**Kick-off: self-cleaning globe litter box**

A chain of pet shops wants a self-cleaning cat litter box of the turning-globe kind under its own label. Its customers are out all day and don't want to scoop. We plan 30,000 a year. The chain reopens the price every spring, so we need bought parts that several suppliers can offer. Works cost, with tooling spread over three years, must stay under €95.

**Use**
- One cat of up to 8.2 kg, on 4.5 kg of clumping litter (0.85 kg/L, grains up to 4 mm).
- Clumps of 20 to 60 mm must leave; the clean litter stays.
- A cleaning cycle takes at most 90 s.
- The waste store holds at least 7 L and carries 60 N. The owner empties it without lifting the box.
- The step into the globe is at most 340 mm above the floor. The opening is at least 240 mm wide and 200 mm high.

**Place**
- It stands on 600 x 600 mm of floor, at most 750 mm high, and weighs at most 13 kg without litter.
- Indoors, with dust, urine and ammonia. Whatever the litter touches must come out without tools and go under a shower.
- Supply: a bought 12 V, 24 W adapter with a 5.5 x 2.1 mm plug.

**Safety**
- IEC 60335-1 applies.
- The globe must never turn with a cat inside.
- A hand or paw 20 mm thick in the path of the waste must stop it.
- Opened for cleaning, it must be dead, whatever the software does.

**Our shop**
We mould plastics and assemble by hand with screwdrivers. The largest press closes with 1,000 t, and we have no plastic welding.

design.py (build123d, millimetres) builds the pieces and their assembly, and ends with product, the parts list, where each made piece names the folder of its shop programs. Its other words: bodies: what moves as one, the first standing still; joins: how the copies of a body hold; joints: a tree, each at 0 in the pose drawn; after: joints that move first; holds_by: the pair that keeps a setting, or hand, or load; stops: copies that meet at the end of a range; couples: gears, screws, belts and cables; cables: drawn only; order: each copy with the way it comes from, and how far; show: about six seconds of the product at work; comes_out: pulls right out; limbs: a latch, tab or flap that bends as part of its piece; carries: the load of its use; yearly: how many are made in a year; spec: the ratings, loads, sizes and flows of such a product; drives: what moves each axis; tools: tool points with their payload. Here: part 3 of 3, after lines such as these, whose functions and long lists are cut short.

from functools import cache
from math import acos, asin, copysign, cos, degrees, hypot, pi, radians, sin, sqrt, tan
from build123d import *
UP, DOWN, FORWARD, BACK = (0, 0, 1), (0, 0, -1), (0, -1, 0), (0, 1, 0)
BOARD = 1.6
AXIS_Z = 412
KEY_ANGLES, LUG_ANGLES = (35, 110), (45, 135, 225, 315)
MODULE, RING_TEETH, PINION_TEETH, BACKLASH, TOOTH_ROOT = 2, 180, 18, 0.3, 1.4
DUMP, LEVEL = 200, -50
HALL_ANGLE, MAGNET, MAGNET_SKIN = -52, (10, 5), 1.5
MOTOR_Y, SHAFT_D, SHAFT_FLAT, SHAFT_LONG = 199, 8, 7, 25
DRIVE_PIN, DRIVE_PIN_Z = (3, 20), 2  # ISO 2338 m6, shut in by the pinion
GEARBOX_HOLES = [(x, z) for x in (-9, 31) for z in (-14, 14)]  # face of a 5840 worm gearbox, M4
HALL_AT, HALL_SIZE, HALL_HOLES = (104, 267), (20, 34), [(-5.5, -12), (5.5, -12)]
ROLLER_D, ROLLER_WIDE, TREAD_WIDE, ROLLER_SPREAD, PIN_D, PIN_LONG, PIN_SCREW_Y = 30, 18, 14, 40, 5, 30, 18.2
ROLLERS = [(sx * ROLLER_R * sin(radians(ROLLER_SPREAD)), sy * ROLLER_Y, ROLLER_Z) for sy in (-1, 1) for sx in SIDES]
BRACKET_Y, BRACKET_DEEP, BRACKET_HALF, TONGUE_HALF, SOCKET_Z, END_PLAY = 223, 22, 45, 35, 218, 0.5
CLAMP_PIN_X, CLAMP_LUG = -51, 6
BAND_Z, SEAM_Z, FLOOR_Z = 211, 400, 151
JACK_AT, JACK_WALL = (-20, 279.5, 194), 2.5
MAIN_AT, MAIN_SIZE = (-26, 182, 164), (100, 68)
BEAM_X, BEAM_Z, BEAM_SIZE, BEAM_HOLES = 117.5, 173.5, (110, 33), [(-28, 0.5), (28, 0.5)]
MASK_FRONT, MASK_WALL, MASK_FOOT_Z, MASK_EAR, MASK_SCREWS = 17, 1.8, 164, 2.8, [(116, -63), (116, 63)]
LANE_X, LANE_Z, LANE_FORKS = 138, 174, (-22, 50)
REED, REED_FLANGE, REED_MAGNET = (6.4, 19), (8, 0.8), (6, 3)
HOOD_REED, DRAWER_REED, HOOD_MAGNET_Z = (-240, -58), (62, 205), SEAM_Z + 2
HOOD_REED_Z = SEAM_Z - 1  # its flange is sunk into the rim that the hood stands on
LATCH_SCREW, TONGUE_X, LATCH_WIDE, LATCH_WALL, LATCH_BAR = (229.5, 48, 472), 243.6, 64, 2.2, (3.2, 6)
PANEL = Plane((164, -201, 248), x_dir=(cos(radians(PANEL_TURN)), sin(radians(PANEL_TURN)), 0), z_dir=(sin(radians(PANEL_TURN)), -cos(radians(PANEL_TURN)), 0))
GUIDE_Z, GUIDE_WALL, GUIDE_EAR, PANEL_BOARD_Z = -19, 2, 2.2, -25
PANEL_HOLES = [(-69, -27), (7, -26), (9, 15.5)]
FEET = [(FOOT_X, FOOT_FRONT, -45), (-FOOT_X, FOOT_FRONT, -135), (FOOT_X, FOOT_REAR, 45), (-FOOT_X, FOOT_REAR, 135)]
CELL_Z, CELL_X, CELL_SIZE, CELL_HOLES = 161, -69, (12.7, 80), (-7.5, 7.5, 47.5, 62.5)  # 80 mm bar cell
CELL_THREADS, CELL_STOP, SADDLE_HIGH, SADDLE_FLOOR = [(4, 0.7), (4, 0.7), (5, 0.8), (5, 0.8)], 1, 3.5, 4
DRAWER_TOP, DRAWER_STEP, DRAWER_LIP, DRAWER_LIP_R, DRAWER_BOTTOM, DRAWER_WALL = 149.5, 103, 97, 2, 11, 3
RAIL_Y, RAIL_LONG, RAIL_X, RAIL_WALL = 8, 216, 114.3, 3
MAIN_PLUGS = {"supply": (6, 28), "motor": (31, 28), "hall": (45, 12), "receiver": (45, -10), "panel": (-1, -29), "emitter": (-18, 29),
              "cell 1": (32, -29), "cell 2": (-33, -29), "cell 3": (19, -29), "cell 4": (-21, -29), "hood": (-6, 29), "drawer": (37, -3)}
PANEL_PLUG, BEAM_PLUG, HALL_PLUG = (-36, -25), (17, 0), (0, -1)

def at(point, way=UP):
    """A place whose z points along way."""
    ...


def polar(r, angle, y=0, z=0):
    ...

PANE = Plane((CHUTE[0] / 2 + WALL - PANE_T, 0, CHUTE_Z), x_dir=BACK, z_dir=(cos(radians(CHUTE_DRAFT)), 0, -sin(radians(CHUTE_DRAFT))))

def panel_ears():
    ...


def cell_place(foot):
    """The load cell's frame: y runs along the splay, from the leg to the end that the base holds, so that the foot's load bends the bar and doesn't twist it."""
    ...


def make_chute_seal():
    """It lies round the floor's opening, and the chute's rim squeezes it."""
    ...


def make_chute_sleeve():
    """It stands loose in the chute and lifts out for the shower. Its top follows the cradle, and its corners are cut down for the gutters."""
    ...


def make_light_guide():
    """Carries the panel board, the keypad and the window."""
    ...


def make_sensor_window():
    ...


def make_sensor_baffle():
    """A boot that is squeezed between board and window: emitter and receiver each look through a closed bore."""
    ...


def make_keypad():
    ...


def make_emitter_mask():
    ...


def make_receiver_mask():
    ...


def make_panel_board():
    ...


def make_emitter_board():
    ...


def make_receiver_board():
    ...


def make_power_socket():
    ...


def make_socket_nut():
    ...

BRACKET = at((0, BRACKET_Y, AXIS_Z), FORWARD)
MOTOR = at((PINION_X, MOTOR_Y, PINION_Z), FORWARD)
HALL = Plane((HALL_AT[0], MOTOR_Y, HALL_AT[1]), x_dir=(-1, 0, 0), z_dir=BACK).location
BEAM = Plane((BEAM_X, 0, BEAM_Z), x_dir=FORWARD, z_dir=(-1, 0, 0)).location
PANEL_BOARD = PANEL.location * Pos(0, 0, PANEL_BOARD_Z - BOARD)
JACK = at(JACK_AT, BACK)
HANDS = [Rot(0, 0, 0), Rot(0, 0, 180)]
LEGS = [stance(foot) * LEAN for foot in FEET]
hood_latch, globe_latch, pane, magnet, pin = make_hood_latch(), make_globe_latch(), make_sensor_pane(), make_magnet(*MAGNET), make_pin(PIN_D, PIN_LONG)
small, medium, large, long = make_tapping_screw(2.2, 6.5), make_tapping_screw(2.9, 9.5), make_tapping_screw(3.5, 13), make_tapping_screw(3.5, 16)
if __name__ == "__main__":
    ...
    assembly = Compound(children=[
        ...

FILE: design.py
        Location() * make_chute_seal(),  # Chute seal-1
        Location() * make_chute_sleeve(),  # Chute sleeve-1
        *[hand * PANE.location * pane for hand in HANDS],  # Sensor pane
        HANDS[0] * BEAM * make_receiver_mask(),  # Receiver mask-1
        HANDS[1] * BEAM * make_emitter_mask(),  # Emitter mask-1
        *[hand * Pos(x, y, MASK_FOOT_Z + MASK_EAR) * medium for hand in HANDS for x, y in MASK_SCREWS],  # Mask screw
        HANDS[0] * BEAM * make_receiver_board(),  # Receiver board-1
        HANDS[1] * BEAM * make_emitter_board(),  # Emitter board-1
        *[hand * BEAM * at((x, y, 0), DOWN) * small for hand in HANDS for x, y in BEAM_HOLES],  # Beam board screw
        PANEL.location * make_light_guide(),  # Light guide-1
        PANEL.location * make_sensor_window(),  # Sensor window-1
        PANEL.location * make_sensor_baffle(),  # Sensor baffle-1
        PANEL.location * make_keypad(),  # Keypad-1
        PANEL_BOARD * make_panel_board(),  # Panel board-1
        *[PANEL_BOARD * at((x, y, 0), DOWN) * small for x, y in PANEL_HOLES],  # Panel board screw
        *[at(tip - (0, 0, GUIDE_EAR), DOWN) * medium for tip, _ in panel_ears()],  # Guide screw
        JACK * make_power_socket(),  # Power socket-1
        JACK * at((0, 0, -JACK_WALL), DOWN) * make_socket_nut(),  # Socket nut-1
    ])


# ---------------------------------------------------------------- product

def copies(name, count, first=1):
    return [f"{name}-{k}" for k in range(first, first + count)]


def xyz(place, point=(0, 0, 0)):
    return [round(v, 2) for v in (place * Pos(point)).position]


def way(place, direction=UP):
    return [round(v, 4) for v in (place * Pos(direction)).position - place.position]


def put(names, direction, travel):
    return {"put": [names] if isinstance(names, str) else names, "from": list(direction), "travel": travel}


def made(name, material, finish):
    return {name: {"folder": name.lower().replace(" ", "_"), "material": material, "finish": finish}}


def tapped(d, pitch, start, end):
    return {"male": False, "d": d, "pitch": pitch, "from": list(start), "to": list(end)}


def lane(side, k, ys):
    """The harness beside the chute; k counts its cables from below."""
    return [((side * LANE_X, y, LANE_Z + 4 * k), FORWARD) for y in ys]


def round_well(side, k):
    """From the main board's front edge round the chute's corner."""
    return [((side * 88, 120 + 2 * k, LANE_Z + 1 + 4 * k), (side, -0.15, 0))]


def cable(d, plug, *points):
    x, y = MAIN_PLUGS[plug]
    start = ((MAIN_AT[0] + x, MAIN_AT[1] + y, MAIN_AT[2] + BOARD + 2), UP)
    return {"d": d, "finish": "black rubber", "through": [["base", list(p), list(direction)] for p, direction in (start, *points)]}


def cell_lead(foot):
    """Round the chute, and in an arch down onto the load cell."""
    side, front, place = copysign(1, foot[0]), foot[1] < 0, cell_place(foot)
    arch = [(xyz(place, (0, 20, CELL_SIZE[0] + 15)), way(place, BACK)), (xyz(place, (0, 33, CELL_SIZE[0])), DOWN)]
    return round_well(side, front) + lane(side, 1, [*LANE_YS, -88] * front) + arch


LANE_YS = (90, *LANE_FORKS[::-1])
GREY, BLACK, WHITE = "#7d7d7d plastic", "#2e2b29 plastic", "white plastic"
STAINLESS = {"finish": "stainless steel"}
GEARMOTOR = "DC motor 12 V 5 W with self-locking 500:1 worm gear, type 5840, 12 rpm, 1.2 N m, cross-drilled shaft"
SCREWS = {"TAPPING 2.2x6.5": ["Hall board screw", "Beam board screw", "Panel board screw"],
          "TAPPING 2.9x9.5": ["Latch screw", "Release screw", "Main board screw", "Mask screw", "Guide screw"],
          "TAPPING 3.5x13": ["Gear screw", "Hub screw", "Cap screw", "Mount screw", "Rail screw", "Plate screw", "Wall screw"], "TAPPING 3.5x16": ["Base screw"], "TAPPING 4.2x19": ["Leg screw"],
          "ISO7045 M5x10": ["Cell screw"], "ISO7045 M4x10": ["Motor screw"], "ISO7045 M3x6": ["Pinion screw"]}  # these three and the socket's go in with thread lock
ROLLER_NAMES = ["front right roller", "front left roller", "rear right roller", "rear left roller"]
LATCH_NAMES, LATCH_AXIS = ["right latch", "left latch"], [LATCH_SCREW[0] + 3.4, 0, LATCH_SCREW[2] - LATCH_BAR[1] / 2]
LATCH_TURN, CLAMP_OPEN, CLAMP_CATCH_TURN = 2.1, 150, 5
OUTWARD = list(PANEL.z_dir)

product = {
    "name": "Self-cleaning globe litter box",
    "yearly": 30000,
    "pieces": {
        **made("Upper base", "ABS", GREY), **made("Lower base", "ABS", BLACK), **made("Hood", "ABS", GREY), **made("Hood latch", "ABS", GREY),
        **made("Leg", "ABS", "#b47c52 plastic"), **made("Leg socket", "PA6-GF30", BLACK), **made("Foot pad", "rubber EPDM", "black rubber"),
        **made("Cell plate", "galvanised steel DX51D", "zinc steel"), **made("Sensor baffle", "rubber EPDM", "black rubber"),
        **made("Front shell", "ABS", GREY), **made("Rear shell", "ABS", GREY), **made("Globe latch", "acetal (POM)", GREY), **made("Entry ring", "ABS", GREY),
        **made("Sieve", "PP", "#666666 plastic"), **made("Pocket wall", "PP", "#666666 plastic"), **made("Liner", "TPE", "#444444 plastic"), **made("Liner frame", "PP", "#555555 plastic"),
        **made("Ring gear", "acetal (POM)", BLACK), **made("Pinion", "PA6", WHITE), **made("Motor mount", "PA6-GF30", BLACK), **made("Roller", "acetal (POM)", WHITE),
        **made("Hub", "acetal (POM)", GREY), **made("Hub cap", "acetal (POM)", GREY), **made("Rear bracket", "ABS", GREY), **made("Hub clamp", "PC", GREY),
        **made("Bracket release", "acetal (POM)", BLACK), **made("Drawer", "ABS", BLACK), **made("Bag frame", "PP", BLACK), **made("Drawer rail", "ABS", BLACK),
        **made("Drawer gasket", "silicone", "black rubber"), **made("Light guide", "PC", WHITE), **made("Sensor window", "PC", "black plastic"),
        **made("Keypad", "silicone", WHITE), **made("Sensor pane", "PC", "clear"), **made("Chute sleeve", "PC", "clear"), **made("Emitter mask", "ABS", BLACK), **made("Receiver mask", "ABS", BLACK),
        **{k: v for name in ("Main", "Panel", "Hall", "Emitter", "Receiver") for k, v in made(f"{name} board", "FR4", "green plastic").items()},
        **{name: {"bought": size, **STAINLESS} for size, names in SCREWS.items() for name in names},
        **{name: {"bought": "stainless washer-head screw for plastics 3.5 x 9.5, head 10", "material": "stainless steel 304", "grams": 1.3, **STAINLESS,
                  "threads": [{"male": True, "d": 3.5, "pitch": -1.575, "from": [0, 0, 0], "to": [0, 0, -9.5]}]} for name in ("Pin screw", "Sieve screw")},
        "Socket screw": {"bought": "pan head screw M4 x 12 with captive washer 10 x 1, ISO 10644", "material": "stainless steel 304", "grams": 2.4, **STAINLESS,
                         "threads": [{"male": True, "d": 4, "pitch": 0.7, "from": [0, 0, 0], "to": [0, 0, -11]}]},
        "Roller pin": {"bought": f"ISO2338 {PIN_D}x{PIN_LONG}", **STAINLESS},
        "Drive pin": {"bought": "ISO2338 {}x{}".format(*DRIVE_PIN), **STAINLESS},
        "Hinge pin": {"bought": "round-head grooved pin ISO 8746 4 x 20", "material": "stainless steel 304", "grams": 2.4, **STAINLESS},
        "Magnet": {"bought": "MAGNET {}x{}".format(*MAGNET)},
        "Guard magnet": {"bought": "MAGNET {}x{}".format(*REED_MAGNET)},
        "Reed contact": {"bought": "recessed reed switch 6.4 x 19 with leads, normally open, 100 V 0.5 A", "material": "ABS", "finish": "black plastic", "grams": 1.5},
        "Seam seal": {"bought": "self-adhesive closed-cell EPDM foam strip 2 x 2", "material": "foam", "finish": "black rubber", "grams": 1},
        "Chute seal": {"bought": "self-adhesive closed-cell EPDM foam strip 5 x 3", "material": "foam", "finish": "black rubber", "grams": 2},
        "Liner weight": {"bought": "large washer ISO 7093 for M30, 33 x 92 x 6", "material": "stainless steel 304", "grams": 275, **STAINLESS},  # it turns the liner out at the dump
        "Power socket": {"bought": "JACK 5.5x2.1"},
        "Socket nut": {"bought": "ISO4035 M8x1"},
        "Load cell": {"bought": "bar load cell 50 kg, 1 kOhm bridge, 80 x 12.7 x 12.7", "material": "aluminium 6061-T6", "finish": "aluminium", "grams": 31,
                      "threads": [tapped(*thread, (0, y, 0), (0, y, CELL_SIZE[0])) for y, thread in zip(CELL_HOLES, CELL_THREADS)]},
        "Gearmotor": {"bought": GEARMOTOR, "material": "zinc", "finish": "zinc steel", "grams": 350, "threads": [tapped(4, 0.7, (x, y, 0), (x, y, -9)) for x, y in GEARBOX_HOLES]},
        "Gearmotor shaft": {"bought": GEARMOTOR, "material": "steel C45", "finish": "steel", "grams": 14, "threads": [tapped(3, 0.5, (0, 0, SHAFT_LONG), (0, 0, SHAFT_LONG - 5))]},
    },
    "bodies": {
        "base": ["Lower base-1"],
        "globe": ["Front shell-1", "Rear shell-1", "Entry ring-1", "Sieve-1", "Pocket wall-1", "Liner-1", "Liner frame-1", "Liner weight-1", "Ring gear-1", "Hub-1", "Hub cap-1",
                  "Cap screw-1", "Seam seal-1", *copies("Sieve screw", 3), *copies("Wall screw", 2), *copies("Globe latch", 4), *copies("Gear screw", 6), *copies("Magnet", 2), *copies("Hub screw", 4)],
        "pinion": ["Pinion-1", "Gearmotor shaft-1", "Drive pin-1", "Pinion screw-1"],
        **{name: [f"Roller-{k}"] for k, name in enumerate(ROLLER_NAMES, 1)},
        "drawer": ["Drawer-1", "Bag frame-1", "Guard magnet-2"],
        "hood": ["Hood-1", "Guard magnet-1", *copies("Hood latch", 2), *copies("Latch screw", 4)],
        "clamp": ["Hub clamp-1"],
    },
    # The bracket stands with the base and the globe on its hinge; with hood and clamp open the globe lifts out, and then the bracket at a push of its button
    # The two keys give 0.5 mm on their silicone webs, and stand with the base
    "joins": [
        ["Entry ring-1", "Front shell-1", "snap"], ["Liner weight-1", "Liner-1", "press"], ["Bag frame-1", "Drawer-1", "rests"], ["Chute sleeve-1", "Lower base-1", "rests"], ["Drawer gasket-1", "Lower base-1", "press"],
        ["Drive pin-1", "Gearmotor shaft-1", "press"], ["Hinge pin-1", "Rear bracket-1", "press"], ["Bracket release-1", "Upper base-1", "snap"],
        ["Seam seal-1", "Rear shell-1", "glue"], ["Chute seal-1", "Lower base-1", "glue"], *([name, "Upper base-1", "glue"] for name in copies("Sensor pane", 2)),
        ["Guard magnet-1", "Hood-1", "glue"], ["Guard magnet-2", "Drawer-1", "glue"], ["Reed contact-1", "Upper base-1", "glue"], ["Reed contact-2", "Lower base-1", "glue"],
        *([name, shell, "snap"] for name in copies("Globe latch", 4) for shell in ("Front shell-1", "Rear shell-1")),
        *([f"Foot pad-{k}", f"Leg-{k}", "press"] for k in range(1, 5)),
    ],
    "joints": [
        {"name": "globe", "type": "hinge", "on": "base", "moves": "globe", "at": [0, BRACKET_Y - BRACKET_DEEP / 2, AXIS_Z], "axis": FORWARD, "range": [LEVEL, DUMP]},
        {"name": "pinion", "type": "hinge", "on": "base", "moves": "pinion", "at": xyz(MOTOR), "axis": FORWARD},
        *({"name": name, "type": "hinge", "on": "base", "moves": name, "at": list(place), "axis": FORWARD} for name, place in zip(ROLLER_NAMES, ROLLERS)),
        {"name": "drawer", "type": "slide", "on": "base", "moves": "drawer", "at": [0, RAIL_Y, DRAWER_STEP], "axis": FORWARD, "range": [0, 310], "comes_out": True},
        {"name": "hood", "type": "slide", "on": "base", "moves": "hood", "at": [0, 0, SEAM_Z], "axis": UP, "range": [0, 270], "comes_out": True,
         "after": dict.fromkeys(LATCH_NAMES, LATCH_TURN), "holds_by": "hand"},
        # With the hood off, the clamp swings on to 195 degrees and rests on the base
        {"name": "clamp", "type": "hinge", "on": "base", "moves": "clamp", "at": xyz(BRACKET, (CLAMP_PIN_X, 0, CLAMP_LUG)), "axis": FORWARD, "range": [0, CLAMP_OPEN],
         "after": {"clamp catch": CLAMP_CATCH_TURN}, "holds_by": ["Hub clamp-1", "Rear bracket-1"]},
    ],
    "limbs": [  # a hood latch turns on its torsion bar, and not on a bending root
        *({"name": name, "of": f"Hood latch-{k}", "box": [[220, -42, SEAM_Z - 12], [252, 42, LATCH_SCREW[2] - LATCH_BAR[1] - 0.5]], "at": xyz(hand, LATCH_AXIS), "axis": way(hand, BACK),
           "range": [0, LATCH_TURN]} for k, (name, hand) in enumerate(zip(LATCH_NAMES, HANDS), 1)),
        {"name": "clamp catch", "of": "Hub clamp-1", "box": [[BRACKET_HALF + 0.1, -20, -1], [BRACKET_HALF + 8, 13, BRACKET_DEEP + 1]],
         "at": xyz(BRACKET, (BRACKET_HALF + 3, 13, BRACKET_DEEP / 2)), "axis": FORWARD, "range": [0, CLAMP_CATCH_TURN]},
    ],
    "stops": [{"joint": "drawer", "at": 0, "between": ["Drawer-1", "Drawer rail-1"]}, {"joint": "hood", "at": 0, "between": ["Hood-1", "Upper base-1"]},
              {"joint": "clamp", "at": 0, "between": ["Hub clamp-1", "Rear bracket-1"]}, {"joint": "clamp", "at": CLAMP_OPEN, "between": ["Hub clamp-1", "Hood-1"]}],
    "couples": [
        {"follows": "pinion", "drive": "globe", "ratio": -RING_TEETH / PINION_TEETH, "between": ["Pinion-1", "Ring gear-1"]},
        *({"follows": name, "drive": "globe", "friction": True, "between": [f"Roller-{k}", "Front shell-1" if k < 3 else "Rear shell-1"]} for k, name in enumerate(ROLLER_NAMES, 1)),
    ],
    # 1.2 N m at the pinion, 10 to 1 at 90 %; the bridge's current limit allows 2 N m. The worm holds the globe.
    "drives": [{"joint": "globe", "by": ["Gearmotor-1", "Gearmotor shaft-1"], "rated": 10.8, "peak": 18, "speed": 7.2, "brake": False}],
    "tools": [{"on": "Liner-1", "at": [0, 0, AXIS_Z - 180], "payload_kg": 4.5}],  # the litter; the globe never turns with a cat in it
    "carries": [{"on": ["Liner-1"], "newtons": 125}],  # a cat of 8.2 kg on 4.5 kg of litter
    # Rails: 12 V 2 A from the adapter, through the socket and a 2 A fuse to the H-bridge (limit 0.64 A) and the step-down converter; 3.3 V 0.5 A from that for all else.
    # Gearmotor: H-bridge, 2 cores. Four load cells: 24-bit converter, 4 cores each. Hall board (home, dump): 4 cores. Emitter board (eight beams, lit in turn): 5 cores.
    # Receiver board (eight pinch receivers, picked in turn by a shift register, and the drawer's level, on one output): 6 cores. Panel (lights, keys, infrared approach sensor): 10 cores. Two reed contacts: 2 cores each.
    # The contacts of hood and drawer lie in series and gate both inputs of the bridge in hardware: with either off, the motor is dead.
    # Added weight stops the globe; a broken beam, or a step in the current at the bridge's shunt, stops it and backs it off. There is no stop button and no fan.
    # The leads of panel and hood contact lie in loops, so that the upper base stands beside the lower one while they are plugged.
    "cables": [
        cable(3, "supply", ((JACK_AT[0], 228, 190), BACK), (xyz(JACK, (0, 0, -13)), BACK)),
        cable(3, "motor", ((30, 216, 192), (1, 0.2, 0)), ((140, 215, 192), (1, 0, 0)), ((177, 215, 210), UP), (xyz(MOTOR, (95, 0, -16)), (-1, 0, 0))),
        cable(3, "hall", ((30, 226, 197), (0.6, 1, 0)), ((75, 233, 199), (1, 0, 0)), ((HALL_AT[0], 239, 226), UP), ((HALL_AT[0], 222, HALL_AT[1] - 1), FORWARD), (xyz(HALL, (*HALL_PLUG, BOARD + 2)), FORWARD)),
        cable(3, "receiver", ((40, 150, 188), (0.6, -1, 0)), *round_well(1, 2), *lane(1, 2, LANE_YS[:2]), (xyz(BEAM, (*BEAM_PLUG, -2)), (-1, 0, 0))),
        cable(3, "emitter", ((-70, 180, 188), (-0.3, -1, 0)), ((-70, 140, 186), FORWARD), *round_well(-1, 2), *lane(-1, 2, LANE_YS[:2]), (xyz(HANDS[1] * BEAM, (*BEAM_PLUG, -2)), (1, 0, 0))),
        cable(4, "panel", ((0, 140, 190), (1, -0.3, 0)), *round_well(1, 3), *lane(1, 3, [*LANE_YS, -100]), ((128, -150, 186), (-0.4, -1, 0)), ((90, -188, 178), (-1, 0, 0)),
              ((-60, -189, 172), (-1, 0, 0)), ((-75, -174, 172), BACK), ((-60, -159, 172), (1, 0, 0)), ((70, -152, 182), (1, 0, 0.3)), ((104, -150, 208), (0.4, -0.2, 1)),
              (xyz(PANEL_BOARD, (*PANEL_PLUG, -2)), OUTWARD)),
        cable(2, "hood", ((-60, 224, 190), (-1, 0, 0)), ((-125, 195, 194), (-1, -1, 0)), ((-228, 50, 184), FORWARD), ((-228, -60, 180), FORWARD), ((-214, -74, 180), (1, 0, 0)),
              ((-200, -60, 182), BACK), ((-200, 50, 194), BACK), ((-214, 64, 204), (-1, 0, 0.4)), ((-230, 40, 220), (0, -1, 0.6)), ((*HOOD_REED, 330), UP), ((*HOOD_REED, HOOD_REED_Z - REED[1]), UP)),
        cable(2, "drawer", ((17, 198, 188), (0.5, 1, 0)), ((45, 207, 186), (1, 0, 0)), ((*DRAWER_REED, FLOOR_Z + REED[1]), DOWN)),
        *(cable(3, f"cell {k}", *cell_lead(foot)) for k, foot in enumerate(FEET, 1)),
    ],
    "order": [
        {"put": ["Lower base-1"]},
        put("Power socket-1", BACK, 25), put("Socket nut-1", FORWARD, 16), put("Reed contact-2", DOWN, 30), put("Chute seal-1", UP, 70),
        *(step for k in range(1, 5) for step in (
            {"group": f"cell {k}", "steps": [{"put": [f"Load cell-{k}"]}, put(f"Cell plate-{k}", UP, 10), put(copies("Cell screw", 2, 2 * k - 1), UP, 20)]}, put(f"@cell {k}", UP, 90))),
        put(copies("Plate screw", 16), UP, 80),
        *(put(f"Leg socket-{k}", way(place, DOWN), 50) for k, place in enumerate(LEGS, 1)), put(copies("Socket screw", 8), DOWN, 60),
        put("Drawer gasket-1", DOWN, 20), put(copies("Drawer rail", 2), DOWN, 60), put(copies("Rail screw", 6), DOWN, 60),
        {"group": "drive", "steps": [
            {"put": ["Motor mount-1"]}, put(["Gearmotor-1", "Gearmotor shaft-1"], BACK, 40), put(copies("Motor screw", 4), FORWARD, 30), put("Drive pin-1", UP, 45),
            put("Pinion-1", FORWARD, 30), put("Pinion screw-1", FORWARD, 20), put("Hall board-1", BACK, 40), put(copies("Hall board screw", 2), BACK, 40)]},
        put("@drive", UP, 70), put(copies("Mount screw", 4), UP, 90),
        put("Main board-1", UP, 60), put(copies("Main board screw", 4), UP, 60),
        *(step for k, (name, out) in enumerate((("Receiver", (1, 0, 0)), ("Emitter", (-1, 0, 0)))) for step in (
            {"group": f"beams {k + 1}", "steps": [{"put": [f"{name} mask-1"]}, put(f"{name} board-1", out, 25), put(copies("Beam board screw", 2, 2 * k + 1), out, 25)]}, put(f"@beams {k + 1}", UP, 70))),
        put(copies("Mask screw", 4), UP, 60),

        {"group": "panel", "steps": [
            {"put": ["Light guide-1"]}, put("Keypad-1", way(PANEL.location, DOWN), 45), put("Panel board-1", way(PANEL.location, DOWN), 25),
            put(copies("Panel board screw", 3), way(PANEL.location, DOWN), 25), put("Sensor baffle-1", OUTWARD, 30), put("Sensor window-1", OUTWARD, 25)]},
        *({"group": name, "steps": [{"put": [f"Roller-{k}"]}, put(f"Roller pin-{k}", BACK, 25)]} for k, name in enumerate(ROLLER_NAMES, 1)),
        {"group": "cradle", "steps": [
            {"put": ["Upper base-1"]}, {"put": ["@panel"], "path": [[-5.5 * v for v in OUTWARD], [0, 0, -90]]},
            put(copies("Guide screw", 2), DOWN, 70), *(put(f"@{name}", UP, 60) for name in ROLLER_NAMES), put(copies("Pin screw", 8), UP, 60),
            put("Reed contact-1", UP, 40), *(put(f"Sensor pane-{k}", way(hand * PANE.location, FORWARD), 45) for k, hand in enumerate(HANDS, 1))]},
        put("@cradle", UP, 150), put(copies("Base screw", 8), DOWN, 110),
        *(put(f"{name}-{k}", way(place, DOWN), travel) for k, place in enumerate(LEGS, 1) for name, travel in (("Leg", 60), ("Leg screw", 170), ("Foot pad", 25))),
        {"group": "bracket", "steps": [{"put": ["Rear bracket-1"]}, put("Bracket release-1", FORWARD, 35), put(copies("Release screw", 2), BACK, 25)]},
        put("@bracket", UP, 190), put("Chute sleeve-1", UP, 250),
        {"group": "ring", "steps": [{"put": ["Ring gear-1"]}, put(copies("Magnet", 2), FORWARD, 20)]},
        {"group": "floor", "steps": [{"put": ["Liner-1"]}, put("Liner weight-1", DOWN, 15), put("Liner frame-1", UP, 25)]},
        {"group": "sifter", "steps": [{"put": ["Pocket wall-1"]}, put("Sieve-1", (-1, 0, 0), 90), put(copies("Sieve screw", 3), (-1, 0, 0), 30)]},
        {"group": "front", "steps": [{"put": ["Front shell-1"]}, put("Entry ring-1", FORWARD, 25)]},
        {"group": "globe", "steps": [
            {"put": ["Rear shell-1"]}, put("@ring", BACK, 25), put(copies("Gear screw", 6), BACK, 25), put("Hub-1", BACK, 20), put(copies("Hub screw", 4), BACK, 60),
            put("Hub cap-1", BACK, 15), put("Cap screw-1", BACK, 20), put("Seam seal-1", FORWARD, 15), put("@floor", FORWARD, 175), put("@sifter", FORWARD, 175),
            put(copies("Wall screw", 2), BACK, 30), put("@front", FORWARD, 210), *(put(f"Globe latch-{k}", polar(1, a), 15) for k, a in enumerate(LUG_ANGLES, 1))]},
        put("@globe", UP, 250), put("Hub clamp-1", UP, 70), put("Hinge pin-1", BACK, 30),
        {"group": "hood", "steps": [
            {"put": ["Hood-1"]}, put("Hood latch-1", (-1, 0, 0), 40), put("Hood latch-2", (1, 0, 0), 40), put(copies("Latch screw", 4), DOWN, 80), put("Guard magnet-1", DOWN, 15)]},
        put("@hood", UP, 270),
        {"group": "drawer", "steps": [{"put": ["Drawer-1"]}, put("Guard magnet-2", UP, 10), put("Bag frame-1", UP, 30)]},
        put("@drawer", FORWARD, 440),
    ],
    "show": [{"move": {"globe": DUMP}, "seconds": 2.4}, {"move": {"globe": LEVEL}, "seconds": 2.4}, {"move": {"globe": 0}, "seconds": 0.7},
             {"move": {"drawer": 220}, "seconds": 0.8}, {"move": {"drawer": 0}, "seconds": 0.7}],
    "spec": {"size": [533, 508, 660], "grams": 11100, "volts": 12, "watts": 24,
             "loads": [{"on": "Foot pad-1", "newtons": 100, "way": UP}, {"on": "Drawer-1", "newtons": 60, "way": DOWN}, {"joint": "globe", "newton_metres": 18}]},
}
